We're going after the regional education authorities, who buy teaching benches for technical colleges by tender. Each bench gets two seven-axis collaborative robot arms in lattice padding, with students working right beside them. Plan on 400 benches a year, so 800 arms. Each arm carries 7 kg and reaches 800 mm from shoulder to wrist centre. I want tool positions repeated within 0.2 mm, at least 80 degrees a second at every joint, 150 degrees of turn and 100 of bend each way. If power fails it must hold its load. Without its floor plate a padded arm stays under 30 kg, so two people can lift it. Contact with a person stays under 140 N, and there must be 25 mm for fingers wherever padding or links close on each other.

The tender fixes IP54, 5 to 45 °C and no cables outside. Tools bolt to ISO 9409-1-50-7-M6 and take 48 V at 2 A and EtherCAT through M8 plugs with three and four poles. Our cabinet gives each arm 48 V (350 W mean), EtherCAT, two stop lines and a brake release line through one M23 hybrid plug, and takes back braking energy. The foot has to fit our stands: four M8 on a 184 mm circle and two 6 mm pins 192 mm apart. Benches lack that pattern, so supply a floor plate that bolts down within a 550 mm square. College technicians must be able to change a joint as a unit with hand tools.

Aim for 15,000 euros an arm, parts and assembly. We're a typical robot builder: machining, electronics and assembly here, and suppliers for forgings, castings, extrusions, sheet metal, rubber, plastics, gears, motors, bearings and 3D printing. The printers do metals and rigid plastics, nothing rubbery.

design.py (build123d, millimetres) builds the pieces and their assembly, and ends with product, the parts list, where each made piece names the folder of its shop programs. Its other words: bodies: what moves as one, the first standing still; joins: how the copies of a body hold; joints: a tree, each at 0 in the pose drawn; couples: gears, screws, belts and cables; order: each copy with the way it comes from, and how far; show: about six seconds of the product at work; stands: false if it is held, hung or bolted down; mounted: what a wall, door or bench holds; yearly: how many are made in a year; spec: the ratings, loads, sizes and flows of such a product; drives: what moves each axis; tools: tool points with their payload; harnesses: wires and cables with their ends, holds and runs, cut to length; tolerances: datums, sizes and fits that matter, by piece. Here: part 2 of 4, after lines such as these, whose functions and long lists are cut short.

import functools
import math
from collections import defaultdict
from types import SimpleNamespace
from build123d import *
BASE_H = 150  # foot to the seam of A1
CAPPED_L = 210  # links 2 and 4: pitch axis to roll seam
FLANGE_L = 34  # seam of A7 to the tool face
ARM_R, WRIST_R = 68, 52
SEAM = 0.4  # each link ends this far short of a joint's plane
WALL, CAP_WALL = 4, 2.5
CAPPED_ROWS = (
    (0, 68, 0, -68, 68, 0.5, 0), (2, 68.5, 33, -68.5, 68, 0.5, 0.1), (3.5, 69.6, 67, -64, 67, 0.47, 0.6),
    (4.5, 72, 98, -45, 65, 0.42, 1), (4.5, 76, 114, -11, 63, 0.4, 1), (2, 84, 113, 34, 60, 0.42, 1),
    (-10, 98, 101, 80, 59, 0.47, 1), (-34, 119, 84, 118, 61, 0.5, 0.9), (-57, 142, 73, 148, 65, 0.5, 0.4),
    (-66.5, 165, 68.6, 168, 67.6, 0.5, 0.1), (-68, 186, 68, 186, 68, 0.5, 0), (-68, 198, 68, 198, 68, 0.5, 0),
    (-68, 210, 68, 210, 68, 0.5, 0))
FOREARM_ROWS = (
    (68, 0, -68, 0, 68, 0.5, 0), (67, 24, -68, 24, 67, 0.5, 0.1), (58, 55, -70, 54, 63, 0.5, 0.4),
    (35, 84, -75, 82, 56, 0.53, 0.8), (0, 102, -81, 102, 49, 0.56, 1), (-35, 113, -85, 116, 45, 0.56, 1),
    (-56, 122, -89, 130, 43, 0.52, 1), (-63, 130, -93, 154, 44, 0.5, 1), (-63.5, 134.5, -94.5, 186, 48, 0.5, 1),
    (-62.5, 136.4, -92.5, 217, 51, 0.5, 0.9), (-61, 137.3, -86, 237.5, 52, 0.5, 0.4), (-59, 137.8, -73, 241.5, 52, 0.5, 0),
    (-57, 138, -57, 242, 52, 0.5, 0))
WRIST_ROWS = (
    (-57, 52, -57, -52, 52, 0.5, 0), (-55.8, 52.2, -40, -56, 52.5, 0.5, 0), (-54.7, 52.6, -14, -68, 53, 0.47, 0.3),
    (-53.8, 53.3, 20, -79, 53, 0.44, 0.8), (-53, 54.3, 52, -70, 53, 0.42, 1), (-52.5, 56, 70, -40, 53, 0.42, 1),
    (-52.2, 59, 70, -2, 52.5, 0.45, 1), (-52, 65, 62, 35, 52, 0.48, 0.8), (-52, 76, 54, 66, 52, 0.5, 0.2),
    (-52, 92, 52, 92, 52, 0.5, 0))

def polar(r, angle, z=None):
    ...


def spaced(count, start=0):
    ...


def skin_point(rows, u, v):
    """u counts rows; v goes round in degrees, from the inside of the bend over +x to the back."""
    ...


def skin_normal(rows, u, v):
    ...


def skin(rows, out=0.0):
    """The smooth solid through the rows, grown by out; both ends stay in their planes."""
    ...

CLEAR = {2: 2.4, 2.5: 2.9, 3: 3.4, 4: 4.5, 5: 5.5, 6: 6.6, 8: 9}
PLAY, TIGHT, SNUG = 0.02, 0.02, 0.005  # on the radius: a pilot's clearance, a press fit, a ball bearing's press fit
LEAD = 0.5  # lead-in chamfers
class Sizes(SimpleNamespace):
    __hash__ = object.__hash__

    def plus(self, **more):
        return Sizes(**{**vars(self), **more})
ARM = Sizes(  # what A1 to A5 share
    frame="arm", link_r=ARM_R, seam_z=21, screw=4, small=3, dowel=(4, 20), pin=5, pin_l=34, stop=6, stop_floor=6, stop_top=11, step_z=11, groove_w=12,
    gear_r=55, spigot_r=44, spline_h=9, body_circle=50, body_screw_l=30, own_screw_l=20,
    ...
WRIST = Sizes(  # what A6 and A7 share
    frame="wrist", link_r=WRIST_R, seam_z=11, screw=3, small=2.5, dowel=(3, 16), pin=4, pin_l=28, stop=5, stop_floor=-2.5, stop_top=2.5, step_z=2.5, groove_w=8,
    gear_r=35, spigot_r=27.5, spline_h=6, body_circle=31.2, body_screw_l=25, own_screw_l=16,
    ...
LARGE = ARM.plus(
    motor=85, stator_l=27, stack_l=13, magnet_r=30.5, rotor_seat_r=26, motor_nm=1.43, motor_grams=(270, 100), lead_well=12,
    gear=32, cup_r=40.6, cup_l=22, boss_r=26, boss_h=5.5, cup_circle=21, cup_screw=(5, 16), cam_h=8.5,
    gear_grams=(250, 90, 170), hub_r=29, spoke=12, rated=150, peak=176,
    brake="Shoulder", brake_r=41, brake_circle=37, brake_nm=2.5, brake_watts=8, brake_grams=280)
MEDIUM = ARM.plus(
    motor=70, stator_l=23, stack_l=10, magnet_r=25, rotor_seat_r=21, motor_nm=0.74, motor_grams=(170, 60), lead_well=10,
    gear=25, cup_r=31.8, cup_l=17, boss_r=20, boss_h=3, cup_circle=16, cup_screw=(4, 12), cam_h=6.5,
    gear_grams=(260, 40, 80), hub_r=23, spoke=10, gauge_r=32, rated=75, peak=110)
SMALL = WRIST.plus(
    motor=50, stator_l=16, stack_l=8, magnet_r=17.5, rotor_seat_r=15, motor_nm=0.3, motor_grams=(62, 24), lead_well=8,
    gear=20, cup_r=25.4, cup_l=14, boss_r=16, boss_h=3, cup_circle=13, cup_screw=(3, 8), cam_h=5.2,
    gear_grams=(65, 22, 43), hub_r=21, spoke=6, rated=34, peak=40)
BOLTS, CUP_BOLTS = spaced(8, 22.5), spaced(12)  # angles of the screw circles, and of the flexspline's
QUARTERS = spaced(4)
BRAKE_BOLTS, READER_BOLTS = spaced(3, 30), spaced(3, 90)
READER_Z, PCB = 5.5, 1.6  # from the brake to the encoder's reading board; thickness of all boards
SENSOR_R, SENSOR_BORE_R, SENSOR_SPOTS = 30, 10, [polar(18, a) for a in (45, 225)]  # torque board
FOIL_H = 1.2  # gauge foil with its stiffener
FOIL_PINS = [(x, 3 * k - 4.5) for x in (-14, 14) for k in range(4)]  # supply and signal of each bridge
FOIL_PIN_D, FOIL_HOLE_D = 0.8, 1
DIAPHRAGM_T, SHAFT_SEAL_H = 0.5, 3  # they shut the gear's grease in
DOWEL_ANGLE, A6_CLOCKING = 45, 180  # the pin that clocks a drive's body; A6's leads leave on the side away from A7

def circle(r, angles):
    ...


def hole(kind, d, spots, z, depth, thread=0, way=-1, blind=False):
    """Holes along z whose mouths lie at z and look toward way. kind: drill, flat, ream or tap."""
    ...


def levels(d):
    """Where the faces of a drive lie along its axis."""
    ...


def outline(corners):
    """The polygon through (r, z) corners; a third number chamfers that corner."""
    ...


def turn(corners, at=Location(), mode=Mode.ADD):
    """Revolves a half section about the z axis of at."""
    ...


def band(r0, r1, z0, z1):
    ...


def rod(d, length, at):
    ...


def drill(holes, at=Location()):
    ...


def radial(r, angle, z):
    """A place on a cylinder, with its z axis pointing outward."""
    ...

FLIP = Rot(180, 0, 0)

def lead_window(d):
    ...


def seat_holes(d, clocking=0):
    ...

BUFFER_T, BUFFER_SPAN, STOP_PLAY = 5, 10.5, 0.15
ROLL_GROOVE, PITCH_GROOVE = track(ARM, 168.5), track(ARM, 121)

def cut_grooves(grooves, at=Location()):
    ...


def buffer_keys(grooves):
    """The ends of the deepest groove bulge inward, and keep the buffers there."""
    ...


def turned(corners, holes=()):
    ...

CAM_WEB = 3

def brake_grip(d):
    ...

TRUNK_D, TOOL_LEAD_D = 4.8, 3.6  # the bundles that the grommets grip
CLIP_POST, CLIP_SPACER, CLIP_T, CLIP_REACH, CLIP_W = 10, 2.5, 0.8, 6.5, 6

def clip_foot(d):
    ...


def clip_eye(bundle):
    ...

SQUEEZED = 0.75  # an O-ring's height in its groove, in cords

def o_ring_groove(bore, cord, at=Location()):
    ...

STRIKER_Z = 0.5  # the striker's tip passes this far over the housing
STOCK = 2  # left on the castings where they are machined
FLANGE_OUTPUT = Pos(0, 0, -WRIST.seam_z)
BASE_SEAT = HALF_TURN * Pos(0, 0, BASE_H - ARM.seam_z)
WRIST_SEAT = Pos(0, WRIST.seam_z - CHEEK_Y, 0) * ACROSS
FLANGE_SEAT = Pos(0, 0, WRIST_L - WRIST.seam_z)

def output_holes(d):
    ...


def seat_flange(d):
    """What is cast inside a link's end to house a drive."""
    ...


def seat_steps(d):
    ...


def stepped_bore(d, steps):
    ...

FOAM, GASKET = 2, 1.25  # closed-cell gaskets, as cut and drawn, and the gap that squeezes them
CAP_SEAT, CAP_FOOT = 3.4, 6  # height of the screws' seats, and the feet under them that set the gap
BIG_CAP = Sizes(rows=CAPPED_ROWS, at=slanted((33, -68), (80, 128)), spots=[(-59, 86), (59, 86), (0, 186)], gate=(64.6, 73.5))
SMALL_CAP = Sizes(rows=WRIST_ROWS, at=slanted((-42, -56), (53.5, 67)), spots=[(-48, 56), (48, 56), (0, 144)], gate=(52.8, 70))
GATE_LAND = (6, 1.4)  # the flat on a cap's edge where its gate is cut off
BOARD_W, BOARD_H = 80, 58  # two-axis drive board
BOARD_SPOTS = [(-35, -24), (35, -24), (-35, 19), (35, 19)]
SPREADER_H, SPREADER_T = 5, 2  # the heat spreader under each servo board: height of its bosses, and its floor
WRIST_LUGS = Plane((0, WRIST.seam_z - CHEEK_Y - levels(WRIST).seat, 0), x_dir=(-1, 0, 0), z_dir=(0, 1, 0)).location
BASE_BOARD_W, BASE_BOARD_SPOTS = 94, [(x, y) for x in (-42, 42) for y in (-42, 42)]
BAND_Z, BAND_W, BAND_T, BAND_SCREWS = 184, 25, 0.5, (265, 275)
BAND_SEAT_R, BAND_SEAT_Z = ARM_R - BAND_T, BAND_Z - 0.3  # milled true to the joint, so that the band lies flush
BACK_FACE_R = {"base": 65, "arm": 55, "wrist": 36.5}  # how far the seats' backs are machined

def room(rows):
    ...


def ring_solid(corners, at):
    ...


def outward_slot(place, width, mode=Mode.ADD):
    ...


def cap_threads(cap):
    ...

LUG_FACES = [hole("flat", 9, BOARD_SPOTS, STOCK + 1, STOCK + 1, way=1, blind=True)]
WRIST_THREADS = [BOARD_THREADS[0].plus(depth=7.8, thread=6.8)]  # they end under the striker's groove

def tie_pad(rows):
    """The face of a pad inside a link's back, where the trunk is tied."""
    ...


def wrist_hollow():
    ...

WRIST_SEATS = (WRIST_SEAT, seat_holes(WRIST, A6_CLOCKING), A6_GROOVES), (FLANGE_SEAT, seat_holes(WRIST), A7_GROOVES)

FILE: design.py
def make_wrist_link():
    """Link 6: houses A6, A7 and their board."""
    seat = levels(WRIST).seat
    with BuildPart() as piece:
        add(skin(WRIST_ROWS))
        split(bisect_by=Plane(SMALL_CAP.at), keep=Keep.BOTTOM)
        for at, holes, grooves in WRIST_SEATS:
            turn(stepped_bore(WRIST, seat_steps(WRIST)), at, Mode.SUBTRACT)
            drill([*holes, buffer_keys(grooves)], at)
            cut_grooves(grooves, at)
        turn(band(0, BACK_FACE_R["wrist"], seat - STOCK - 1, seat), WRIST_SEAT, Mode.SUBTRACT)
        drill(SPOT_FACES, FLANGE_SEAT)
        drill(cap_threads(SMALL_CAP), SMALL_CAP.at)
        drill(LUG_FACES + WRIST_THREADS, WRIST_LUGS)
        add(wrist_hollow(), mode=Mode.SUBTRACT)
    return piece.part


SPOT_FACES = [hole("flat", 10, circle(WRIST.body_circle, BOLTS), levels(WRIST).seat - 126, 126, blind=True)]

# ---------------------------------------------------------------- caps, gaskets, bands
RECESS_R, RECESS_WALL, DRAFT = 4.5, 1.9, math.tan(math.radians(1))


def groove(cap, place, r, low):
    """Leads down to a cap's screw, and is open to the outside."""
    with BuildPart() as solid:
        for z in (low, 80):
            with BuildSketch(cap.at * Pos(0, 0, z)):
                outward_slot(place, 2 * (r + 1.5 * DRAFT * z))
        loft()
    return solid.part


def cap_posts(cap):
    return [groove(cap, place, RECESS_R + RECESS_WALL, GASKET) for place in cap.spots]


def cap_recesses(cap):
    shank = [(0, -1), (CLEAR[3] / 2, -1), (CLEAR[3] / 2, GASKET + 0.5), (CLEAR[3] / 2 + 0.1, CAP_SEAT), (0, CAP_SEAT)]
    return [cut for place in cap.spots for cut in (groove(cap, place, RECESS_R, CAP_SEAT), ring_solid(shank, cap.at * Pos(*place)))]


def cap_feet(cap):
    foot = [(CLEAR[3] / 2, 0), (CAP_FOOT / 2 - 0.1, 0), (CAP_FOOT / 2, GASKET), (CLEAR[3] / 2, GASKET)]
    return [ring_solid(foot, Pos(*place)) for place in cap.spots]


@functools.cache
def cap_room(cap):
    with BuildPart() as inside:
        add(skin(cap.rows, -CAP_WALL))
        add(cap_posts(cap), mode=Mode.SUBTRACT)
    return inside.part


def cap_dome(cap):
    with BuildPart() as solid:
        add(cap.at.inverse() * skin(cap.rows))
        split(bisect_by=Plane.XY.offset(GASKET), keep=Keep.TOP)
    return solid.part


@functools.cache
def cap_shell(cap):
    with BuildPart() as piece:
        add(cap_dome(cap))
        add(cap.at.inverse() * cap_room(cap), mode=Mode.SUBTRACT)
        add([cap.at.inverse() * recess for recess in cap_recesses(cap)], mode=Mode.SUBTRACT)
        add(cap_feet(cap))
        with Locations((*cap.gate, GASKET)):
            Box(1, *GATE_LAND, align=(Align.MAX, Align.CENTER, Align.MIN))
    return piece.part


def rim_line(solid, at):
    """Where a plane cuts a skin, in that plane's coordinates."""
    return Plane(at).to_local_coords(solid.split(Plane(at)).faces().filter_by(GeomType.PLANE)[0])


def gasket(cap):
    """It passes inside the screws."""
    with BuildSketch() as opening:
        add(rim_line(room(cap.rows), cap.at * Pos(0, 0, GASKET)))
        for place in cap.spots:
            outward_slot(place, CAP_FOOT + 7, Mode.SUBTRACT)
    with BuildPart() as piece:
        with BuildSketch():
            add(rim_line(skin(cap.rows, -0.6), cap.at * Pos(0, 0, GASKET)))
            add(opening.sketch, mode=Mode.SUBTRACT)
            for place in cap.spots:
                outward_slot(place, CAP_FOOT + 0.4, Mode.SUBTRACT)
        extrude(amount=FOAM, dir=(0, 0, 1))
    return piece.part


def make_large_cap(): return cap_shell(BIG_CAP)
def make_small_cap(): return cap_shell(SMALL_CAP)
def make_large_cap_gasket(): return gasket(BIG_CAP)
def make_small_cap_gasket(): return gasket(SMALL_CAP)


BAND_R, BAND_GAP, BAND_SLOT = BAND_SEAT_R + 0.05, 0.6, 1.5  # inside radius; degrees between its ends; the slot by which it is drawn tight


def make_band():
    """Covers the radial screws of a roll joint."""
    with BuildPart() as piece:
        with BuildSketch(Rot(0, 0, 270 + BAND_GAP / 2) * Plane.XZ.location):
            Polygon(*band(BAND_R, BAND_R + BAND_T, 0, BAND_W), align=None)
        revolve(axis=Axis.Z, revolution_arc=360 - BAND_GAP)
        fixed, slotted = (radial(ARM_R - 2, a, BAND_W / 2) for a in BAND_SCREWS)
        add(rod(CLEAR[2.5], 4, fixed), mode=Mode.SUBTRACT)
        with BuildSketch(slotted):
            SlotCenterToCenter(BAND_SLOT, CLEAR[2.5], rotation=90)
        extrude(amount=4, mode=Mode.SUBTRACT)
    return piece.part


# ---------------------------------------------------------------- base
FOOT_R, BASE_WALL, SOLE = 104, 5, 10
BOLT_R, BOLT_ANGLES, BOLT_SEAT = 92, spaced(4, 45), 16  # four M8 on a circle of 184
PIN_SPOTS, PIN_HOLE_L = [(0, 96), (0, -96)], 11
SCOOP_SLOPE, BOX_BLEND = math.tan(math.radians(4.5)), 4
BOX_X, BOX_H, BOX_W = 118, 145, (108, 80)  # connector box: reach, height, width at foot and top
PANEL_T, PANEL_SPOTS = 4, [(-43, 20), (43, 20), (-32, 133), (32, 133)]
WINDOW = (52, 96, 72)  # width, height and middle of the opening behind the panel
SOLE_R, PLATE_R, PLATE_T, PLATE_DEPTH, PLATE_CIRCLE = 74, 85.5, 2, 4, 81  # bottom opening and its plate
REBATE, REBATE_H = 4, 1.4  # width and depth of the gaskets' seats round both openings
PANEL_AT = Plane((-BOX_X, 0, 0), x_dir=(0, -1, 0), z_dir=(-1, 0, 0)).location
SOCKET_SPOT, SOCKET_D, SOCKET_PITCH = (0, 48), 23, 19.8  # M23 flange socket
BASE_O_RING, TOOL_O_RING = (21, 1.5), (10, 1)  # under the sockets' flanges
DISC_R, DISC_T = 242, 10


def cone(inset):
    with BuildPart() as solid:
        with BuildSketch(Plane.XZ):
            with BuildLine():
                side = ThreePointArc((FOOT_R - inset, 0), (82 - inset, BASE_H / 2), (ARM_R - inset, BASE_H))
                Polyline(side @ 1, (0, BASE_H), (0, 0), side @ 0)
            make_face()
        revolve(axis=Axis.Z)
    return solid.part


def box_outline(inset=0, low=0):
    with BuildSketch() as shape:
        foot, top = BOX_W[0] / 2 - inset, BOX_W[1] / 2 - inset
        Polygon((-foot, low), (foot, low), (top, BOX_H - inset), (-top, BOX_H - inset), align=None)
        fillet(shape.vertices().group_by(Axis.Y)[-1], 10 - inset)
    return shape.sketch


def window_outline(grown=0):
    with BuildSketch() as shape:
        with Locations((0, WINDOW[2])):
            RectangleRounded(WINDOW[0] + 2 * grown, WINDOW[1] + 2 * grown, 11 + grown)
    return shape.sketch


def scoop(angle, r, low):
    """A recess for a foot bolt, open to the outside and widening upward; grown, it is the wall round that recess."""
    with BuildPart() as solid:
        for z in (low, 110):
            with BuildSketch(Rot(0, 0, angle) * Pos(BOLT_R + 10, 0, z)):
                SlotCenterToCenter(20, 2 * (r + SCOOP_SLOPE * (z - BOLT_SEAT)))
        loft()
    return solid.part


@functools.cache
def base_skin():
    with BuildPart() as solid:
        add(cone(0))
        extrude(PANEL_AT * box_outline(), -(BOX_X - 40))
        fillet([edge for edge in solid.edges(Select.NEW) if edge.center().Z > 1], BOX_BLEND)
        add([scoop(a, 8.5, BOLT_SEAT + STOCK) for a in BOLT_ANGLES], mode=Mode.SUBTRACT)
    return solid.part


@functools.cache
def base_hollow():
    with BuildPart() as core:
        add(cone(BASE_WALL))
        extrude(PANEL_AT * Pos(0, 0, -8) * box_outline(BASE_WALL), -(BOX_X - 48))
        add([scoop(a, 8.5 + BASE_WALL, 0) for a in BOLT_ANGLES], mode=Mode.SUBTRACT)
        add([rod(16, 60, Pos(*s)) for s in PIN_SPOTS], mode=Mode.SUBTRACT)
        add([rod(10, SOLE + 5, Pos(*s)) for s in circle(PLATE_CIRCLE, QUARTERS)], mode=Mode.SUBTRACT)
        turn(seat_flange(ARM), BASE_SEAT, Mode.SUBTRACT)
        turn(band(SOLE_R, 2 * FOOT_R, -1, SOLE), mode=Mode.SUBTRACT)
    return core.part


FOOT_HOLES = [hole("drill", CLEAR[8], circle(BOLT_R, BOLT_ANGLES), 0, BOLT_SEAT + STOCK), hole("ream", 6.1, PIN_SPOTS, 0, PIN_HOLE_L),
              hole("tap", 3, circle(PLATE_CIRCLE, QUARTERS), PLATE_DEPTH, 8.5, thread=7)]
BOLT_FACES = [hole("flat", 15, circle(BOLT_R, BOLT_ANGLES), BOLT_SEAT + STOCK, STOCK, way=1, blind=True)]
PIN_NOTCHES = [hole("flat", 9, PIN_SPOTS, PIN_HOLE_L + 32, 32, way=1, blind=True)]  # the pins' holes come out in them
PANEL_THREADS = [hole("tap", 3, PANEL_SPOTS, 0, 6, thread=4.8, way=1)]


def make_base():
    seat = levels(ARM).seat
    with BuildPart() as piece:
        add(base_skin())
        add(base_hollow(), mode=Mode.SUBTRACT)
        turn(stepped_bore(ARM, seat_steps(ARM)), BASE_SEAT, Mode.SUBTRACT)
        turn(band(0, BACK_FACE_R["base"], seat - STOCK - 1, seat), BASE_SEAT, Mode.SUBTRACT)
        turn(band(0, PLATE_R + 0.5, 0, PLATE_DEPTH), mode=Mode.SUBTRACT)
        turn(band(0, SOLE_R + REBATE, 0, PLATE_DEPTH + REBATE_H), mode=Mode.SUBTRACT)
        extrude(PANEL_AT * window_outline(), -9, mode=Mode.SUBTRACT)
        extrude(PANEL_AT * window_outline(REBATE), -REBATE_H, mode=Mode.SUBTRACT)
        cut_grooves([ROLL_GROOVE], BASE_SEAT)
        drill(seat_holes(ARM) + POST_THREADS, BASE_SEAT)
        drill(FOOT_HOLES + BOLT_FACES + PIN_NOTCHES)
        drill(PANEL_THREADS, PANEL_AT)
    return piece.part


POST_THREADS = [hole("tap", 3, BASE_BOARD_SPOTS, levels(ARM).seat, 8.5, thread=7)]
SOCKET_SPOTS = [(SOCKET_SPOT[0] + x * SOCKET_PITCH / 2, SOCKET_SPOT[1] + y * SOCKET_PITCH / 2) for x in (-1, 1) for y in (-1, 1)]
SOCKET_THREADS = [hole("tap", 2.5, SOCKET_SPOTS, PANEL_T, PANEL_T, way=1)]
PANEL_HOLES = [hole("drill", CLEAR[3], PANEL_SPOTS, PANEL_T, PANEL_T, way=1)]
SOCKET_HOLE = 20.4


def make_connector_panel():
    with BuildPart() as piece:
        extrude(box_outline(low=1), PANEL_T)
        add(rod(SOCKET_HOLE, PANEL_T, Pos(*SOCKET_SPOT)), mode=Mode.SUBTRACT)
        drill(PANEL_HOLES + SOCKET_THREADS)
    return piece.part


def make_panel_gasket():
    with BuildPart() as piece:
        with BuildSketch():
            add(window_outline(REBATE - 0.2))
            add(window_outline(0.2), mode=Mode.SUBTRACT)
        extrude(amount=FOAM)
    return piece.part


def make_base_socket():
    with BuildPart() as piece:
        with BuildSketch():
            RectangleRounded(26, 26, 3)
            with GridLocations(SOCKET_PITCH, SOCKET_PITCH, 2, 2):
                Circle(CLEAR[2.5] / 2, mode=Mode.SUBTRACT)
        extrude(amount=2.5)
        turn([(0, -10), (10, -10, LEAD), (10, 1), (SOCKET_D / 2, 1), (SOCKET_D / 2, 14, LEAD), (9.5, 14), (9.5, 5), (0, 5)])
        o_ring_groove(*BASE_O_RING)
    return piece.part


def make_bottom_plate():
    return turned(band(0, PLATE_R, 0, PLATE_T), [hole("drill", CLEAR[3], circle(PLATE_CIRCLE, QUARTERS), 0, PLATE_T)])


def make_bottom_gasket():
    return turned(band(SOLE_R + 0.2, SOLE_R + REBATE - 0.2, 0, FOAM))


DISC_HOLES = [hole("tap", 8, circle(BOLT_R, BOLT_ANGLES), DISC_T, DISC_T, way=1), hole("ream", 6, PIN_SPOTS, DISC_T, DISC_T, way=1),
              hole("tap", 8, circle(BOLT_R, (0, 75, 180, 255)), DISC_T, DISC_T, way=1)]  # the last take the bench's bolts from below


def make_disc():
    return turned(band(0, DISC_R, 0, DISC_T), DISC_HOLES)


# ---------------------------------------------------------------- tool flange: ISO 9409-1-50-7-M6
FLANGE_R, FLANGE_BODY, FLANGE_ROOM, FLANGE_COLLAR = 50.5, 27, 23, 8
FLANGE_SECTION = [(0, FLANGE_L - 6), (15.75, FLANGE_L - 6), (15.75, FLANGE_L, LEAD), (31.5, FLANGE_L, LEAD), (31.5, FLANGE_BODY),
                  (FLANGE_R, FLANGE_BODY, 3), (FLANGE_R, FLANGE_COLLAR), (WRIST_R, FLANGE_COLLAR, 0.3), (WRIST_R, SEAM, LEAD),
                  (WRIST.out_r, SEAM, LEAD), (WRIST.out_r, levels(WRIST).top - WRIST.seam_z),
                  (36, levels(WRIST).top - WRIST.seam_z), (36, FLANGE_ROOM), (0, FLANGE_ROOM)]
TOOL_HOLES = [hole("tap", 6, circle(25, spaced(8)[1:]), FLANGE_L, 9, thread=7, way=1), hole("ream", 6, [(25, 0)], FLANGE_L, 7, way=1, blind=True)]
FLUTES = hole("flat", 6, circle(FLANGE_R, BOLTS), FLANGE_BODY, 14, way=1, blind=True)
*TOOL_SOCKETS, VENT = (radial(FLANGE_R - 1, a, 17.3) for a in (90, 270, 180))  # data and power, which come wired and go in from inside, and the breather
SOCKET_WALL, SOCKET_BAY, BAY_Z = 5.2, (21, 14.5, 3.2), 24.5  # the flat that each seals on, and the bay behind it
SOCKET_BARREL, SOCKET_NOSE, SOCKET_WELL, SOCKET_NUT = 10, 5, 7, (13, 2.5)
VENT_D = 9


def rim_holes(face, bore, wall):
    return [hole("flat", face, [(0, 0)], 1.5, 1.5, way=1), hole("drill", bore, [(0, 0)], 0, wall, way=1)]


RIM_HOLES = [*((at, rim_holes(16, SOCKET_BARREL + 0.2, SOCKET_WALL)) for at in TOOL_SOCKETS), (VENT, rim_holes(14, 4, 14))]


def socket_bays():
    with BuildSketch() as bays:
        with GridLocations(0, 2 * (FLANGE_R - 1 - SOCKET_WALL) - SOCKET_BAY[1], 1, 2):
            RectangleRounded(*SOCKET_BAY)
    return bays.sketch


def make_tool_flange():
    with BuildPart() as piece:
        turn(FLANGE_SECTION)
        extrude(socket_bays(), BAY_Z, mode=Mode.SUBTRACT)
        drill([*TOOL_HOLES, FLUTES])
        drill(output_holes(WRIST), FLANGE_OUTPUT)
        for at, holes in RIM_HOLES:
            drill(holes, at)
    return piece.part


M8_CONTACTS = {3: circle(1.7, (0, 90, 180)), 4: circle(1.8, (-16, 53, 127, 196))}  # IEC 61076-2-104; neither takes the other's plug


def make_tool_socket(poles):
    """The female half: a cordset's M8 x 1 screw goes into the well round the insert. The barrel has M10 x 0.75 outside."""
    shoulder, back, barrel, floor = -SOCKET_WALL, -SOCKET_WALL - 2.5, SOCKET_BARREL / 2, SOCKET_NOSE - SOCKET_WELL
    with BuildPart() as piece:
        turn([(0, back), (6.7, back, LEAD), (6.7, shoulder), (barrel, shoulder), (barrel, SOCKET_NOSE, 0.3), (4, SOCKET_NOSE, 0.3), (4, floor),
              (2.7, floor), (2.7, SOCKET_NOSE, 0.2), (0, SOCKET_NOSE)])
        with BuildSketch(Plane.XY.offset(SOCKET_NOSE)):
            with Locations(*M8_CONTACTS[poles]):
                Circle(0.55)
        extrude(amount=-5, mode=Mode.SUBTRACT)
        o_ring_groove(*TOOL_O_RING, Pos(0, 0, shoulder) * FLIP)
    return piece.part


def make_socket_nut():
    with BuildPart() as piece:
        with BuildSketch():
            RegularPolygon(SOCKET_NUT[0] / 2, 6, major_radius=False)
            Circle(SOCKET_BARREL / 2, mode=Mode.SUBTRACT)
        extrude(amount=SOCKET_NUT[1])
    return piece.part


DUST_CAP_R, DUST_CAP_H, DUST_CAP_THREAD = 6, 4, 5


def make_dust_cap():
    """Knurled and slotted; it shuts a socket that isn't in use."""
    with BuildPart() as piece:
        turn([(0, 0.5), (2.9, 0.5), (2.9, -DUST_CAP_THREAD), (4, -DUST_CAP_THREAD, 0.3), (4, 0), (DUST_CAP_R, 0), (DUST_CAP_R, DUST_CAP_H, 0.8), (0, DUST_CAP_H)])
        add([rod(1, DUST_CAP_H, Pos(*place)) for place in circle(DUST_CAP_R, spaced(16, 11.25))], mode=Mode.SUBTRACT)
        with Locations((0, 0, DUST_CAP_H)):
            Box(2 * DUST_CAP_R, 1, 2.4, mode=Mode.SUBTRACT)
    return piece.part


def make_breather():
    return turned(band(0, VENT_D / 2, 0, 0.5))


# ---------------------------------------------------------------- boards
PASSAGE, PASSAGE_SLIT, PASSAGES = 8, 2.6, [(-5.5, 23), (5.5, 23)]  # where the trunks pass a board, each in a grommet
BASE_PASSAGE, WRIST_PASSAGE = 15, 11  # on the axes of A1 and A6; the trunks' plugs pass them
# Sockets: 48 V in and out, bus in and out, then motor, brake, encoder and torque sensor of each axis.
DRIVE_SOCKETS = {"J1": (-20, 14), "J2": (20, 14), "J3": (-21, 24), "J4": (21, 24), "J5": (-19, -17), "J6": (-35, -15.75), "J7": (-35, -3.5), "J8": (-35, 9.75),
                 "J9": (19, -17), "J10": (35, -15), "J11": (35, -3.5), "J12": (35, 9)}
BASE_SOCKETS = {"J1": (-36, -24), "J2": (6, -22), "J3": (-37, 30), "J4": (-21, 30), "J5": (24, 10), "J6": (41, 12), "J7": (41, -2), "J8": (24, -18)}
SENSOR_SOCKET = (0, 25)


BOARD_CORNERS = outline([(-BOARD_W / 2, -BOARD_H / 2, 2), (BOARD_W / 2, -BOARD_H / 2, 2), (BOARD_W / 2, BOARD_H / 2, 7), (-BOARD_W / 2, BOARD_H / 2, 7)])


def drive_board_outline():
    with BuildSketch() as shape:
        Polygon(*BOARD_CORNERS, align=None)
        with Locations(*PASSAGES):
            Circle(PASSAGE / 2, mode=Mode.SUBTRACT)
            Rectangle(PASSAGE_SLIT, PASSAGE, align=(Align.CENTER, Align.MIN), mode=Mode.SUBTRACT)
    return shape.face()


def wrist_board_outline():
    with BuildSketch() as shape:
        Polygon(*BOARD_CORNERS, align=None)
        Circle(WRIST_PASSAGE / 2, mode=Mode.SUBTRACT)
    return shape.face()


def base_board_outline():
    with BuildSketch() as shape:
        RectangleRounded(BASE_BOARD_W, BASE_BOARD_W, 5)
        Circle(BASE_PASSAGE / 2, mode=Mode.SUBTRACT)
    return shape.face()


def torque_board_outline():
    with BuildSketch() as shape:
        Circle(SENSOR_R)
        Circle(SENSOR_BORE_R, mode=Mode.SUBTRACT)
    return shape.face()


def bare_board(shape, spots, screw, *holes):
    with BuildPart() as piece:
        extrude(shape, PCB)
        drill([hole("drill", screw + 0.2, spots, 0, PCB), *holes])
    return piece.part


def make_drive_board(): return bare_board(drive_board_outline(), BOARD_SPOTS, 3)
def make_wrist_board(): return bare_board(wrist_board_outline(), BOARD_SPOTS, 3)
def make_base_board(): return bare_board(base_board_outline(), BASE_BOARD_SPOTS, 3)
def make_torque_board(): return bare_board(torque_board_outline(), SENSOR_SPOTS, 2.5, hole("drill", FOIL_HOLE_D, FOIL_PINS, 0, PCB))


def make_board_grommet(passage, bundle):
    r, grip = passage / 2, bundle / 2
    return turned([(grip, -1.2, 0.4), (r + 1, -1.2, 0.4), (r + 1, 0), (r, 0), (r, PCB), (r + 1, PCB), (r + 1, PCB + 1.2, 0.4), (grip, PCB + 1.2, 0.4)])


# A soft pad takes each bridge's heat from transistors, shunts and gate driver to the spreader. opening: middle, width and height.
DRIVE_SPREADER = Sizes(spots=BOARD_SPOTS, openings=[((0, 10), 19, 36), ((0, 20), 58, 32)])
BASE_SPREADER = Sizes(spots=BASE_BOARD_SPOTS, openings=[((-11, -15), 48, 94)])
BOSS_R, GAP_PAD, GAP_PAD_Y = 4, (16, 29), 4  # the pad's middle lies this far from the motor's socket


def spreader_outline(plate):
    (x0, y0), (x1, y1) = min(plate.spots), max(plate.spots)
    with BuildSketch() as shape:
        with Locations((0, (y0 + y1) / 2)):
            Rectangle(x1 - x0 + 2 * BOSS_R + 2, y1 - y0 + 2 * BOSS_R + 2)
        for middle, width, height in plate.openings:
            with Locations(middle):
                Rectangle(width, height, mode=Mode.SUBTRACT)
        fillet(shape.vertices(), BOSS_R)
    return shape.face()


def spreader(plate):
    with BuildPart() as piece:
        extrude(spreader_outline(plate), SPREADER_T)
        add([rod(2 * BOSS_R, SPREADER_H, Pos(*place)) for place in plate.spots])
        drill([hole("drill", CLEAR[3], plate.spots, 0, SPREADER_H)])
    return piece.part


def make_drive_heat_spreader(): return spreader(DRIVE_SPREADER)
def make_base_heat_spreader(): return spreader(BASE_SPREADER)


def make_thermal_pad():
    """3.5 thick when free; drawn as fitted"""
    with BuildPart() as piece:
        Box(*GAP_PAD, SPREADER_H - SPREADER_T, align=(Align.CENTER, Align.CENTER, Align.MAX))
    return piece.part


# ---------------------------------------------------------------- lattice pads
# Each pad is an open lattice of straight struts in two honeycomb skins: the inner lies on the link, and the outer floats over it. Each cell's wall
# winds down from one to the other as a coil, which closes solid before the nylon passes the 1.2% that it springs back from, and is then the pad's stop.
CELL, SHORTEST, STRUT, RIM = 25, 6, 4.6, 5  # pitch of the cells, least length and width of a strut, width of a rim
OUTER_T, INNER_T = 6, 1.6
COIL_W, COIL_GAP, COIL_PITCH = 2.6, 0.6, 11  # the gap lets the powder out
LEDGE = COIL_GAP + COIL_W  # what a closed coil lands on; also the rim along a seam
COIL_TRAVEL, COIL_TWIST = 7, 0.005  # a small cell's coil closes sooner, so that no wall twists by more radians a mm than this
COIL_DEPTHS = (8, 45)  # the room between the skins that takes a coil
# Arches (y, z, radius) and rims keep a finger's 25 mm from the link before and from the next pad at the ends of A2's and A4's travel
SLEEVE = Sizes(
    link=CAPPED_ROWS, play=0.2, span=(90, 214), ties=[(1, 0), (2.2, 0), (0.7, 180), (2.2, 180)],
    rows=((-42, 88, 120, 88, 87, 0.5, 0), (-78, 136, 106, 136, 94, 0.5, 0), (-96, 182, 99, 182, 98, 0.5, 0), (-91, 222, 91, 222, 91, 0.5, 0)),
    arches=[(1.5, 103, 62)], reliefs=[])
HOOD = Sizes(
    link=CAPPED_ROWS, play=0.2, span=(-100, 203), ties=[(6.5, 0), (1.2, 180), (4, 180), (6.5, 180)],
    rows=((20, 90, 20, -94, 94, 0.5, 0), (21, 92, 80, -90, 93, 0.48, 0), (21, 95, 122, -60, 91, 0.44, 0.3), (18, 100, 141, -6, 89, 0.42, 0.3),
          (0, 106, 133, 62, 87, 0.46, 0.3), (-56, 120, 112, 122, 86, 0.5, 0.2), (-90, 160, 100, 164, 86, 0.5, 0), (-98, 205, 98, 205, 94, 0.5, 0)),
    # Open toward link 3, which swings past there.
    arches=[(2, 93, 67.5)], reliefs=[[((0, 47, 0), (0, -1, 0)), ((0, 0, 130), (0, 0, -1))]])
SHOULDER = ((0, 0, 106), (0.36, 0.06, 1))
FOREARM_PAD = Sizes(
    link=FOREARM_ROWS, play=0.5, span=(7, 268), ties=[(0.6, 0), (0.6, 180), (3, 180), (5.3, 180)],
    rows=((98, 5, -98, 5, 98, 0.5, 0), (92, 48, -98, 48, 94, 0.5, 0), (70, 92, -104, 90, 86, 0.52, 0), (26, 130, -114, 130, 79, 0.55, 0.3),
          (-4, 170, -121, 170, 80, 0.5, 0.3), (-8, 210, -120, 210, 79, 0.5, 0.3), (-18, 245, -111, 245, 62, 0.5, 0.3), (-38, 270, -92, 270, 30, 0.5, 0)),
    # Open where the wrist swings.
    arches=[], reliefs=[[((0, -60, 0), (0, 1, 0)), SHOULDER]])


def clipped(polygon, origin, normal):
    """The part of a polygon that lies behind a plane."""
    heights, kept = [(p - origin).dot(normal) for p in polygon], []
    for k, (p, h) in enumerate(zip(polygon, heights)):
        if heights[k - 1] * h < 0:
            kept.append(p + (polygon[k - 1] - p) * (h / (h - heights[k - 1])))
        kept += [p] if h <= 0 else []
    return kept


def rims(pad, p):
    """The (origin, normal) planes that bound the +x half of a pad near p."""
    planes = [((PLAY, 0, 0), (-1, 0, 0)), ((0, 0, pad.span[0]), (0, 0, -1)), ((0, 0, pad.span[1]), (0, 0, 1))]
    planes += [min(relief, key=lambda plane: (p - plane[0]).dot(Vector(plane[1]).normalized())) for relief in pad.reliefs]
    for y, z, r in pad.arches:
        inward = Vector(0, y - p.Y, z - p.Z).normalized()
        planes.append((Vector(0, y, z) - inward * r, inward))
    return [(Vector(origin), Vector(normal).normalized()) for origin, normal in planes]


@functools.cache
def skin_net(rows):
    return {tuple(skin_point(rows, k / 15, v)): (k / 15, v) for k in range(15 * len(rows) - 14) for v in range(0, 181, 2)}


def tangent(rows, p):
    """A skin's tangent plane at its nearest point to p."""
    near = min(skin_net(rows), key=functools.partial(math.dist, tuple(p)))
    normal = skin_normal(rows, *skin_net(rows)[near])
    return Plane(p - normal * (p - near).dot(normal), z_dir=normal)


def settled(pad, rows, p, snap=0):
    """The tangent plane nearest p within a pad's rims, or on them if they are nearer than snap."""
    flat = tangent(rows, p)
    for _ in range(3):
        for origin, normal in rims(pad, flat.origin):
            along = normal - flat.z_dir * normal.dot(flat.z_dir)
            if (beyond := (flat.origin - origin).dot(normal)) > -snap * along.length:
                flat = tangent(rows, flat.origin - along * (beyond / max(along.dot(normal), 0.3)))
    return flat


def middle_of(points):
    return sum(map(Vector, points), Vector()) / len(points)


def sides_of(polygon):
    return list(zip([polygon[-1], *polygon], polygon))


def area_of(polygon):
    return sum((a.cross(b) for a, b in sides_of(polygon)), Vector()).length / 2


def cell_centres(pad):
    """Evenly spread tangent planes on the +x half of a pad; the first lie beside the ties."""
    areas = {}
    for p, (u, v) in skin_net(pad.rows).items():
        if all((origin - p).dot(normal) > 1 for origin, normal in rims(pad, Vector(p))):
            areas[p] = (skin_point(pad.rows, u + 0.01, v) - p).cross(skin_point(pad.rows, u, v + 0.4) - p).length
    # Each cell is packed against two that are there; then all but those beside the ties are eased to the middle of their ground.
    centres, free = [max(areas)], {p: [] for p in areas}
    while free := {p: sorted([*two, math.dist(p, centres[-1])])[:2] for p, two in free.items() if math.dist(p, centres[-1]) > CELL - 1}:
        centres.append(min(free, key=lambda p: sum(free[p]) + 0.2 * math.dist(p, centres[0])))
    for k, at in enumerate(tie_places(pad)):
        beside = tuple((at * Pos(0.4 * CELL, 0)).position)
        centres.remove(min(centres[k:], key=functools.partial(math.dist, beside)))
        centres.insert(k, beside)
    for _ in range(12):
        near = defaultdict(list)
        for p in areas:
            near[min(centres, key=functools.partial(math.dist, p))].append(p)
        centres[len(pad.ties):] = [tuple(sum(p[i] * areas[p] for p in near[c]) / sum(areas[p] for p in near[c]) for i in range(3)) for c in centres[len(pad.ties):]]
    return [tangent(pad.rows, Vector(c)) for c in centres]


def honeycomb(pad):
    """The outer skin's nodes, as tangent planes, and the numbers of each cell's nodes. A cell reaches midway to its neighbours."""
    centres, polygons, knots = cell_centres(pad), [], []
    for flat in centres:
        p, polygon = flat.origin, [flat.from_local_coords(corner) for corner in circle(2 * CELL, QUARTERS)]
        for plane in (*rims(pad, p), *(((p + q.origin) / 2, q.origin - p) for q in centres if 0 < (q.origin - p).length < 2 * CELL)):
            polygon = clipped(polygon, *plane)
        polygons.append([tuple(corner) for corner in polygon])
        for corner in polygons[-1]:
            near = [knot for knot in knots if any(math.dist(corner, other) < SHORTEST for other in knot)]
            knots = [knot for knot in knots if knot not in near] + [sum(near, [corner])]
    nodes, number = [settled(pad, pad.rows, middle_of(knot), SHORTEST) for knot in knots], {corner: k for k, knot in enumerate(knots) for corner in knot}
    cells = [list(dict.fromkeys(number[corner] for corner in polygon)) for polygon in polygons]
    for cell, tie in zip(cells, map(Plane, tie_places(pad))):  # the seam runs straight under each tie
        for k in cell:
            if nodes[k].origin.X < 1:
                nodes[k] = tie.shift_origin(tie.from_local_coords((PLAY, tie.to_local_coords(nodes[k].origin).Y)))
    return nodes, cells


def lining(pad, nodes, cells):
    """The inner skin's nodes, spread over the link under the outer ones, and raised so far that the straight struts clear it."""
    within = pad.plus(span=(pad.span[0], min(pad.span[1], CAPPED_L - 2))) if pad.link is CAPPED_ROWS else pad
    struts = {side for cell in cells for side in sides_of(cell)}
    around = [sorted({n for side in struts if k in side for n in side}) for k in range(len(nodes))]
    on_rim = [sorted({n for a, b in struts if k in (a, b) and (b, a) not in struts for n in (a, b)}) for k in range(len(nodes))]
    feet = [settled(within, pad.link, node.origin) for node in nodes]
    for _ in range(6):
        for k, node in enumerate(nodes):
            if sum((node.origin - origin).dot(normal) > -1 for origin, normal in rims(pad, node.origin)) < 2:  # the pad's corners stay
                low, high = (middle_of([each[n].origin for n in on_rim[k] or around[k]]) for each in (feet, nodes))
                feet[k] = settled(within, pad.link, low + (node.origin - high) / 2)

    sags = {(a, b): max((flat.origin - p).dot(flat.z_dir) for k in range(1, 5) for p in [feet[a].origin + (feet[b].origin - feet[a].origin) * k / 5] for flat in [tangent(pad.link, p)])
            for a, b in {tuple(sorted(side)) for side in struts}}
    return [foot.offset(pad.play + max(0, *(sag for side, sag in sags.items() if k in side))) for k, foot in enumerate(feet)]


def cell_frames(nodes, cells, rim):
    """For each corner of each cell: its node, the step toward the cell's middle that takes its sides in by 1, and the width of its half struts."""
    struts, frames = {side for cell in cells for side in sides_of(cell)}, []
    for cell in cells:
        middle = middle_of([nodes[k].origin for k in cell])
        frames.append([])
        for k in cell:
            p, normal = nodes[k].origin, nodes[k].z_dir
            inward = (middle - p - normal * (middle - p).dot(normal)).normalized()
            both = [side for side in sides_of(cell) if k in side]
            free = [(a, b) for a, b in both if (b, a) not in struts]
            sines = [inward.cross((nodes[a].origin - nodes[b].origin).normalized()).length for a, b in free or both]
            seam = all(nodes[n].origin.X < 1 for side in free for n in side)
            frames[-1].append((nodes[k], inward * len(sines) / sum(sines), STRUT / 2 if not free else LEDGE if seam else rim))
    return frames


def cell_ring(frame, depth):
    """The sections of a cell's half struts, once round; the last two corners of each face the other skin."""
    return [[p + step * width, p, under, under + step * max(width, LEDGE)]
            for node, step, width in [*frame, frame[0]] for p, under in [(node.origin, node.origin + node.z_dir * depth)]]


def cell_coil(upper, lower):
    """The wall's sections, one at each corner of each turn, from under the last side of one ring to that of the other. Closed, each turn lies flat on the next."""
    roof, floor, sides = cell_ring(upper, -OUTER_T), cell_ring(lower, INNER_T), len(upper)
    tops, feet = ([[section[2] + step * inset for inset in (COIL_GAP, LEDGE)] for section, (_, step, _) in zip(ring, frame)] for ring, frame in ((roof, upper), (floor, lower)))
    depths = [(middle_of(top) - middle_of(foot)).length for top, foot in zip(tops, feet)]
    turns = max(2, round(min(depths) / COIL_PITCH))
    last, swept = turns * sides - 1, 2 * math.sqrt(math.prod(area_of([middle_of(edge) for edge in end]) for end in (tops, feet)))
    upright = sum((top[0] - foot[0]).normalized().dot(node.z_dir) for top, foot, (node, _, _) in zip(tops, feet, upper)) / sides
    play = min(COIL_TRAVEL, COIL_TWIST * swept * last / sides, 0.4 * min(depths)) * upright ** 2 - 2 * COIL_GAP
    sections = []
    for k in range(last + 1):
        top, foot, depth = tops[k % sides], feet[k % sides], depths[k % sides]
        height = (depth - 2 * COIL_GAP - play) / turns
        start = COIL_GAP + height * (k // sides) + play * k / last
        sections.append([top[i] + (foot[i] - top[i]) * (down / depth) for i, down in ((0, start), (1, start), (1, start + height), (0, start + height))])
    return [[*roof[-1][2:], *roof[-2][:1:-1]], *sections, [*floor[-1][2:], *floor[-2][:1:-1]]]


def tie_places(pad):
    """x across the seam, z out of the pad."""
    return [Plane(skin_point(pad.rows, u, v), x_dir=(1, 0, 0), z_dir=skin_normal(pad.rows, u, v)).location for u, v in pad.ties]


TIE_W, TIE_T = 3.6, 1

@functools.cache
def pad_cells(pad):
    """Each cell's frame in the outer skin, and in the inner. There is none at the ties, over a band's screws and where the link falls away."""
    nodes, cells = honeycomb(pad)
    feet = lining(pad, nodes, cells)
    screw = Vector(polar(ARM_R, max(BAND_SCREWS), BAND_Z + BAND_W / 2))

    def sprung(cell):
        ground, columns = [feet[k].origin for k in cell], [(nodes[k].origin - feet[k].origin, nodes[k].z_dir, feet[k].z_dir) for k in cell]
        middle, normal = middle_of(ground), middle_of([feet[k].z_dir for k in cell])
        return (all(COIL_DEPTHS[0] < rise.length - OUTER_T - INNER_T < COIL_DEPTHS[1] and max(map(rise.get_angle, ends)) < 55 for rise, *ends in columns)
                and all((a - middle).cross((b - a).normalized()).dot(normal) > COIL_W + 2 * COIL_GAP for a, b in sides_of(ground))
                and (pad.link is not CAPPED_ROWS or (middle - screw).length > 0.6 * CELL))

    # A coil's ends lie on its cell's longest side.
    cells = [max((cell[k:] + cell[:k] for k in range(len(cell))), key=lambda each: (feet[each[0]].origin - feet[each[-1]].origin).length) for cell in cells]
    lined = [cell for cell in cells[len(pad.ties):] if sprung(cell)]
    lower = dict(zip(map(tuple, lined), cell_frames(feet, lined, LEDGE)))
    return [(upper, lower.get(tuple(cell))) for cell, upper in zip(cells, cell_frames(nodes, cells, RIM))]


@functools.cache
def pad_half(pad):
    """Every strut and wall is a ruled loft through its sections; where two butt, they are one."""
    lofts, quads = [], defaultdict(list)
    for upper, lower in pad_cells(pad):
        lofts += [cell_ring(upper, -OUTER_T), *([cell_coil(upper, lower), cell_ring(lower, INNER_T)] if lower else [])]
    for sections in lofts:
        for quad in (sections[0], sections[-1], *((a[k - 1], a[k], b[k], b[k - 1]) for a, b in zip(sections, sections[1:]) for k in range(4))):
            quads[frozenset(map(tuple, quad))].append(quad)
    faces = [Face.make_surface_from_curves(Edge.make_line(a, b), Edge.make_line(d, c)) for (a, b, c, d), *shared in quads.values() if not shared]
    with BuildPart() as piece:
        add(Solid(Shell(faces)), clean=False)
    return piece.part


def make_pad_tie():
    """Drawn tight round the rims of both halves, with its head turned into a cell."""
    with BuildPart() as piece:
        with BuildSketch(Plane.XZ):
            with Locations((0, -OUTER_T / 2)):
                Rectangle(2 * (LEDGE + TIE_T), OUTER_T + 2 * TIE_T)
                with Locations((LEDGE, 0)):
                    Rectangle(3.5, 5, align=(Align.MIN, Align.CENTER))
                Rectangle(2 * (LEDGE + PLAY), OUTER_T, mode=Mode.SUBTRACT)
        extrude(amount=TIE_W / 2, both=True)
    return piece.part


@functools.cache
def other_half(pad):
    with BuildPart() as piece:
        add(pad_half(pad).mirror(Plane.YZ), clean=False)
    return piece.part


def make_sleeve_pad_front(): return pad_half(SLEEVE)
def make_sleeve_pad_back(): return other_half(SLEEVE)
def make_elbow_pad_front(): return pad_half(HOOD)
def make_elbow_pad_back(): return other_half(HOOD)
def make_forearm_pad_front(): return pad_half(FOREARM_PAD)
def make_forearm_pad_back(): return other_half(FOREARM_PAD)


# ---------------------------------------------------------------- the arms as they stand
AXES = (  # drive, ratio, the controller's limit to each side, degrees a second
    (LARGE, 160, 170, 98), (LARGE, 160, 120, 98), (MEDIUM, 160, 170, 100), (MEDIUM, 160, 120, 130),
    (MEDIUM, 100, 170, 140), (SMALL, 160, 120, 180), (SMALL, 160, 175, 180))
ARMS = {  # colour of the pads: place of A1, heading of the base, angles of A1 to A7 from upright
    "black": ((-420, -70), 90, (56, -18, -161, -50, -145, -31, 45)),
    "green": ((420, 70), 170, (-4, 4, -169, 62, -164, -35, 0)),
}
PAYLOAD_KG, EFFICIENCY = 7, 0.75
PLACES, BODIES = defaultdict(list), defaultdict(list, {"floor": []})
JOINS, JOINTS, COUPLES, DRIVES, TOOLS, ORDER, HARNESSES = ([] for _ in range(7))
UP, DOWN = (0, 0, 1), (0, 0, -1)
# Cap screws are of grade 12.9. Every screw is locked, which also seals the threads that pass a wall. Liquid thread lock would crack the caps.
LOCKS = {"Cap": "thread lock", "Button": "nylon patch"}


def spot(at, *point):
    return [round(v, 3) for v in (at * Pos(*point)).position] if point else [round(v, 3) for v in at.position]


def way(at, direction=UP):
    return [round(v, 7) for v in (at * Pos(*direction)).position - at.position]


def put(name, at, body, **joins):
    """Places a copy and returns its name; press=other, glue=other and so on join it."""
    PLACES[name].append(at)
    copy = f"{name}-{len(PLACES[name])}"
    BODIES[body].append(copy)
    JOINS.extend([copy, other, how] for how, other in joins.items())
    return copy


def step(copies, at, direction=UP, travel=60):
    return {"put": [copies] if isinstance(copies, str) else copies, "from": way(at, direction), "travel": travel}


def screw_name(kind, d, length):
    return f"{kind} screw M{d}x{length}, {LOCKS[kind]}"


def screws(d, length, at, spots, z, body, head=DOWN, kind="Cap"):
    """The step that drives a set of screws whose heads bear at z."""
    turned_over = FLIP if head == DOWN else Location()
    return step([put(screw_name(kind, d, length), at * Pos(x, y, z) * turned_over, body) for x, y in spots], at, head, length + 5)


def group(name, first, *steps):
    ORDER.append({"group": name, "steps": [{"put": [first]}, *steps]})
    return "@" + name


def dowel(d, at, body, host):
    return put("Dowel {}x{}".format(*d.dowel), at, body, press=host)


def fit_clip(name, bundle, post, height, screw_l, foot, body):
    at = foot * Pos(0, 0, height)
    copy = put(name, at, body)
    return Sizes(hold={"by": copy, "at": spot(at, *clip_eye(bundle)), "along": way(at, (0, 1, 0))},
                 steps=[step(put(post, foot, body), at), step(copy, at), screws(2.5, screw_l, at, [(0, 0)], 2 * CLIP_T, body, UP)])


def build_drive(name, d, ratio, seat, output, housing, turning):
    """One cartridge. seat and output place its fixed and its turning side; housing and turning are their bodies."""
    z, rotor, size = levels(d), f"{name} rotor", d.frame.capitalize()
    back = seat * Pos(0, 0, z.tail)

    axle = put(f"Rotor shaft {d.motor}", seat, rotor)
    magnets = put(f"Motor rotor {d.motor}", seat, rotor, press=axle)
    plate = put(f"{size} bearing shield", seat, housing)
    front_at, rear_at = seat * Pos(0, 0, z.collar), seat * Pos(0, 0, z.wall - d.rear[2])
    # The front bearing takes the gear's thrust both ways. Only its inner ring is pressed; the shield slips over the outer, on retaining compound.
    front = [put(f"Bearing {d.front[0]} inner ring", front_at, rotor, press=axle), put(f"Bearing {d.front[0]} outer ring", front_at, housing, glue=plate)]
    rear = [put(f"Bearing {d.rear[0]} inner ring", rear_at, rotor, press=axle), put(f"Bearing {d.rear[0]} outer ring", rear_at, housing)]
    gear = f"{d.gear} ratio {ratio}"
    cam = put(f"Wave generator {gear}", seat, rotor)
    runner = group(rotor, axle, step(magnets, seat, DOWN), step(rear, seat, DOWN), step(front, seat), step(plate, seat),
                   step(put(f"{size} shaft seal", seat, rotor, press=axle), seat), step(cam, seat),
                   screws(d.small, d.cam_screw_l, seat, circle(d.cam_circle, QUARTERS), CAM_WEB, rotor, UP))

    cup = put(f"Stator carrier {d.motor}", seat, housing)
    stator = put(f"Motor stator {d.motor}", seat, housing, press=cup)  # dropped into the carrier at 130 C and shrunk fast
    motor = group(f"{name} stator", cup, step(put(f"{size} wave spring", seat * Pos(0, 0, z.brake + 1.2), housing), seat), step(stator, seat),
                  step(put(f"{size} lead bush", seat * lead_window(d), housing, press=cup), seat * lead_window(d), UP, 25),
                  step(dowel(d, seat * Pos(*polar(d.body_circle, DOWEL_ANGLE, z.flange - d.dowel[0])), housing, cup), seat))

    ring, face = put(f"Torque sensor ring {d.gear}", output, turning), output * Pos(0, 0, z.top)
    foil = put(f"Strain gauge foil {d.gear}", face, turning, glue=ring)
    sensor = put("Torque board", face * Pos(0, 0, FOIL_H), turning, solder=foil)
    cover = put(f"Grease diaphragm {d.gear}", output * Pos(0, 0, z.rollers + 1 - DIAPHRAGM_T), turning, glue=ring)
    liner = put(f"Cable tube {d.motor}", output, turning, glue=ring)
    grommet = put("Flange cable grommet" if name.endswith("A7") else f"{size} cable grommet", face, turning, press=liner)
    flexspline = put(f"Flexspline {gear}", output, turning)
    brake = put(f"{d.brake} brake", seat * Pos(0, 0, z.brake), housing)
    reader = put(f"{size} encoder reader", back, housing)
    clip = fit_clip("Cable clip", TRUNK_D, f"Standoff M2.5x{CLIP_POST}", CLIP_POST, 6, back * clip_foot(d), housing) if name.endswith(("A2", "A4")) else None
    reader_bolts = READER_BOLTS[name.endswith(("A2", "A4", "A6")):]
    whole = group(
        f"{name} drive", ring, step(foil, seat), step(sensor, seat), screws(2.5, 8, face, SENSOR_SPOTS, FOIL_H + PCB, turning, UP),
        step(cover, seat, DOWN), step(liner, seat, DOWN),
        step(put(f"{size} striker pin", output * Pos(d.out_circle, 0, d.stop_floor + STRIKER_Z), turning, press=ring), seat, DOWN),
        step([put(f"{size} crossed roller bearing inner ring", seat, housing), put(f"{size} crossed roller bearing outer ring", output, turning)], seat, DOWN, 110),
        step(flexspline, seat, DOWN, 110), screws(*d.cup_screw, output, circle(d.cup_circle, CUP_BOLTS), d.cup_l - d.boss_h, turning),
        step(put(f"Circular spline {gear}", seat, housing), seat, DOWN, 110), step(runner, seat, DOWN, 110), step(motor, seat, DOWN, 110),
        screws(d.small, d.own_screw_l, seat, circle(d.body_circle, QUARTERS), z.flange + d.small + 0.5, housing),
        step([brake, put(f"{d.brake} brake disc", seat * Pos(0, 0, z.brake), rotor)], seat, DOWN),
        screws(d.small, d.brake_screw_l, seat, circle(d.brake_circle, BRAKE_BOLTS), z.brake - brake_grip(d), housing),
        step(put(f"{size} motor encoder ring", back, rotor, press=axle), seat, DOWN),
        step(put(f"{size} output encoder ring", output * Pos(0, 0, z.tail), turning, press=liner), seat, DOWN),
        step(reader, seat, DOWN), screws(2.5, 12, back, circle(d.reader_circle, reader_bolts), -READER_Z - PCB, housing))

    JOINTS.append({"name": rotor, "type": "hinge", "on": housing, "moves": rotor, "at": spot(seat), "axis": way(seat)})
    COUPLES.append({"follows": rotor, "drive": name, "ratio": -ratio, "between": [cam, flexspline], "unit": True})
    return Sizes(name=name, d=d, group=whole, seat=seat, output=output, face=face, back=back, housing=housing, turning=turning,
                 stator=stator, magnets=magnets, brake=brake, reader=reader, sensor=sensor, grommet=grommet, clip=clip)


def bolt_output(drive):
    """The drive is held off the link while the trunk is threaded through it, gets its slit grommet and is plugged into the torque board."""
    d, threaded = drive.d, group(f"{drive.name} threaded", drive.group, step(drive.grommet, drive.seat, UP, 15))
    return step(threaded, drive.output, DOWN), screws(d.screw, d.out_screw_l, drive.output, circle(d.out_circle, BOLTS), d.out_screw_z, drive.turning)


def bolt_body(drive):
    d = drive.d
    return screws(d.screw, d.body_screw_l, drive.seat, circle(d.body_circle, BOLTS), levels(d).seat, drive.housing)


def buffers(at, grooves, body):
    low, high = (at * Rot(0, 0, a) * Pos(0, 0, grooves[-1].floor) for a in grooves[-1].angles[::2])
    return step([put("Stop buffer", place, body) for place in (low * Rot(0, 0, BUFFER_SPAN), high * Rot(0, 0, -BUFFER_SPAN) * Pos(0, 0, BUFFER_T) * FLIP)], at)


def lip_seal(drive, host):
    return step(put(f"{drive.d.frame.capitalize()} lip seal", drive.seat, drive.housing, press=host), drive.seat)


def o_ring(size, at, body):
    bore, cord = size
    return step(put(f"O-ring {bore}x{cord}", at * Pos(0, 0, SQUEEZED * cord / 2), body), at, UP, 20)


def tie_mount(host, at, rows, body):
    """Glued in through the link's lower mouth."""
    pad = tie_pad(rows)
    copy = put("Cable tie mount", at * pad, body, glue=host)
    return Sizes(copy=copy, at=at * pad, group=group(f"{body} casting", host, {"put": [copy], "path": [way(at, (0, -pad.position.Y - 20, -40)), way(at, (0, 0, -100))]}))


def fit_board(kind, at, body, grommets, way_in=None):
    """A servo board on its heat spreader. grommets: the name of the one in each passage."""
    plate, spots, motors = ("Base", BASE_BOARD_SPOTS, [BASE_SOCKETS["J5"]]) if kind == "Base" else ("Drive", BOARD_SPOTS, [DRIVE_SOCKETS["J5"], DRIVE_SOCKETS["J9"]])
    sink = put(f"{plate} heat spreader", at * Pos(0, 0, -SPREADER_H), body)
    pads = [put("Thermal pad", at * Pos(x, y + GAP_PAD_Y), body, glue=sink) for x, y in motors]
    board = put(f"{kind} board", at, body)
    grommets = {passage: put(name, at * Pos(*passage), body, press=board) for passage, name in grommets.items()}  # their grooves hold them
    steps = [step(group(f"{body} spreader", sink, step(pads, at)), way_in or at), step(board, way_in or at), step(list(grommets.values()), at, UP, 20),
             screws(3, 12, at, spots, PCB, body, UP)]
    return Sizes(copy=board, at=at, kind=kind, grommets=grommets, steps=steps)


def standoffs(length, board, spots, body):
    return step([put(f"Standoff M3x{length}", board.at * Pos(x, y, -SPREADER_H - length), body) for x, y in spots], board.at)
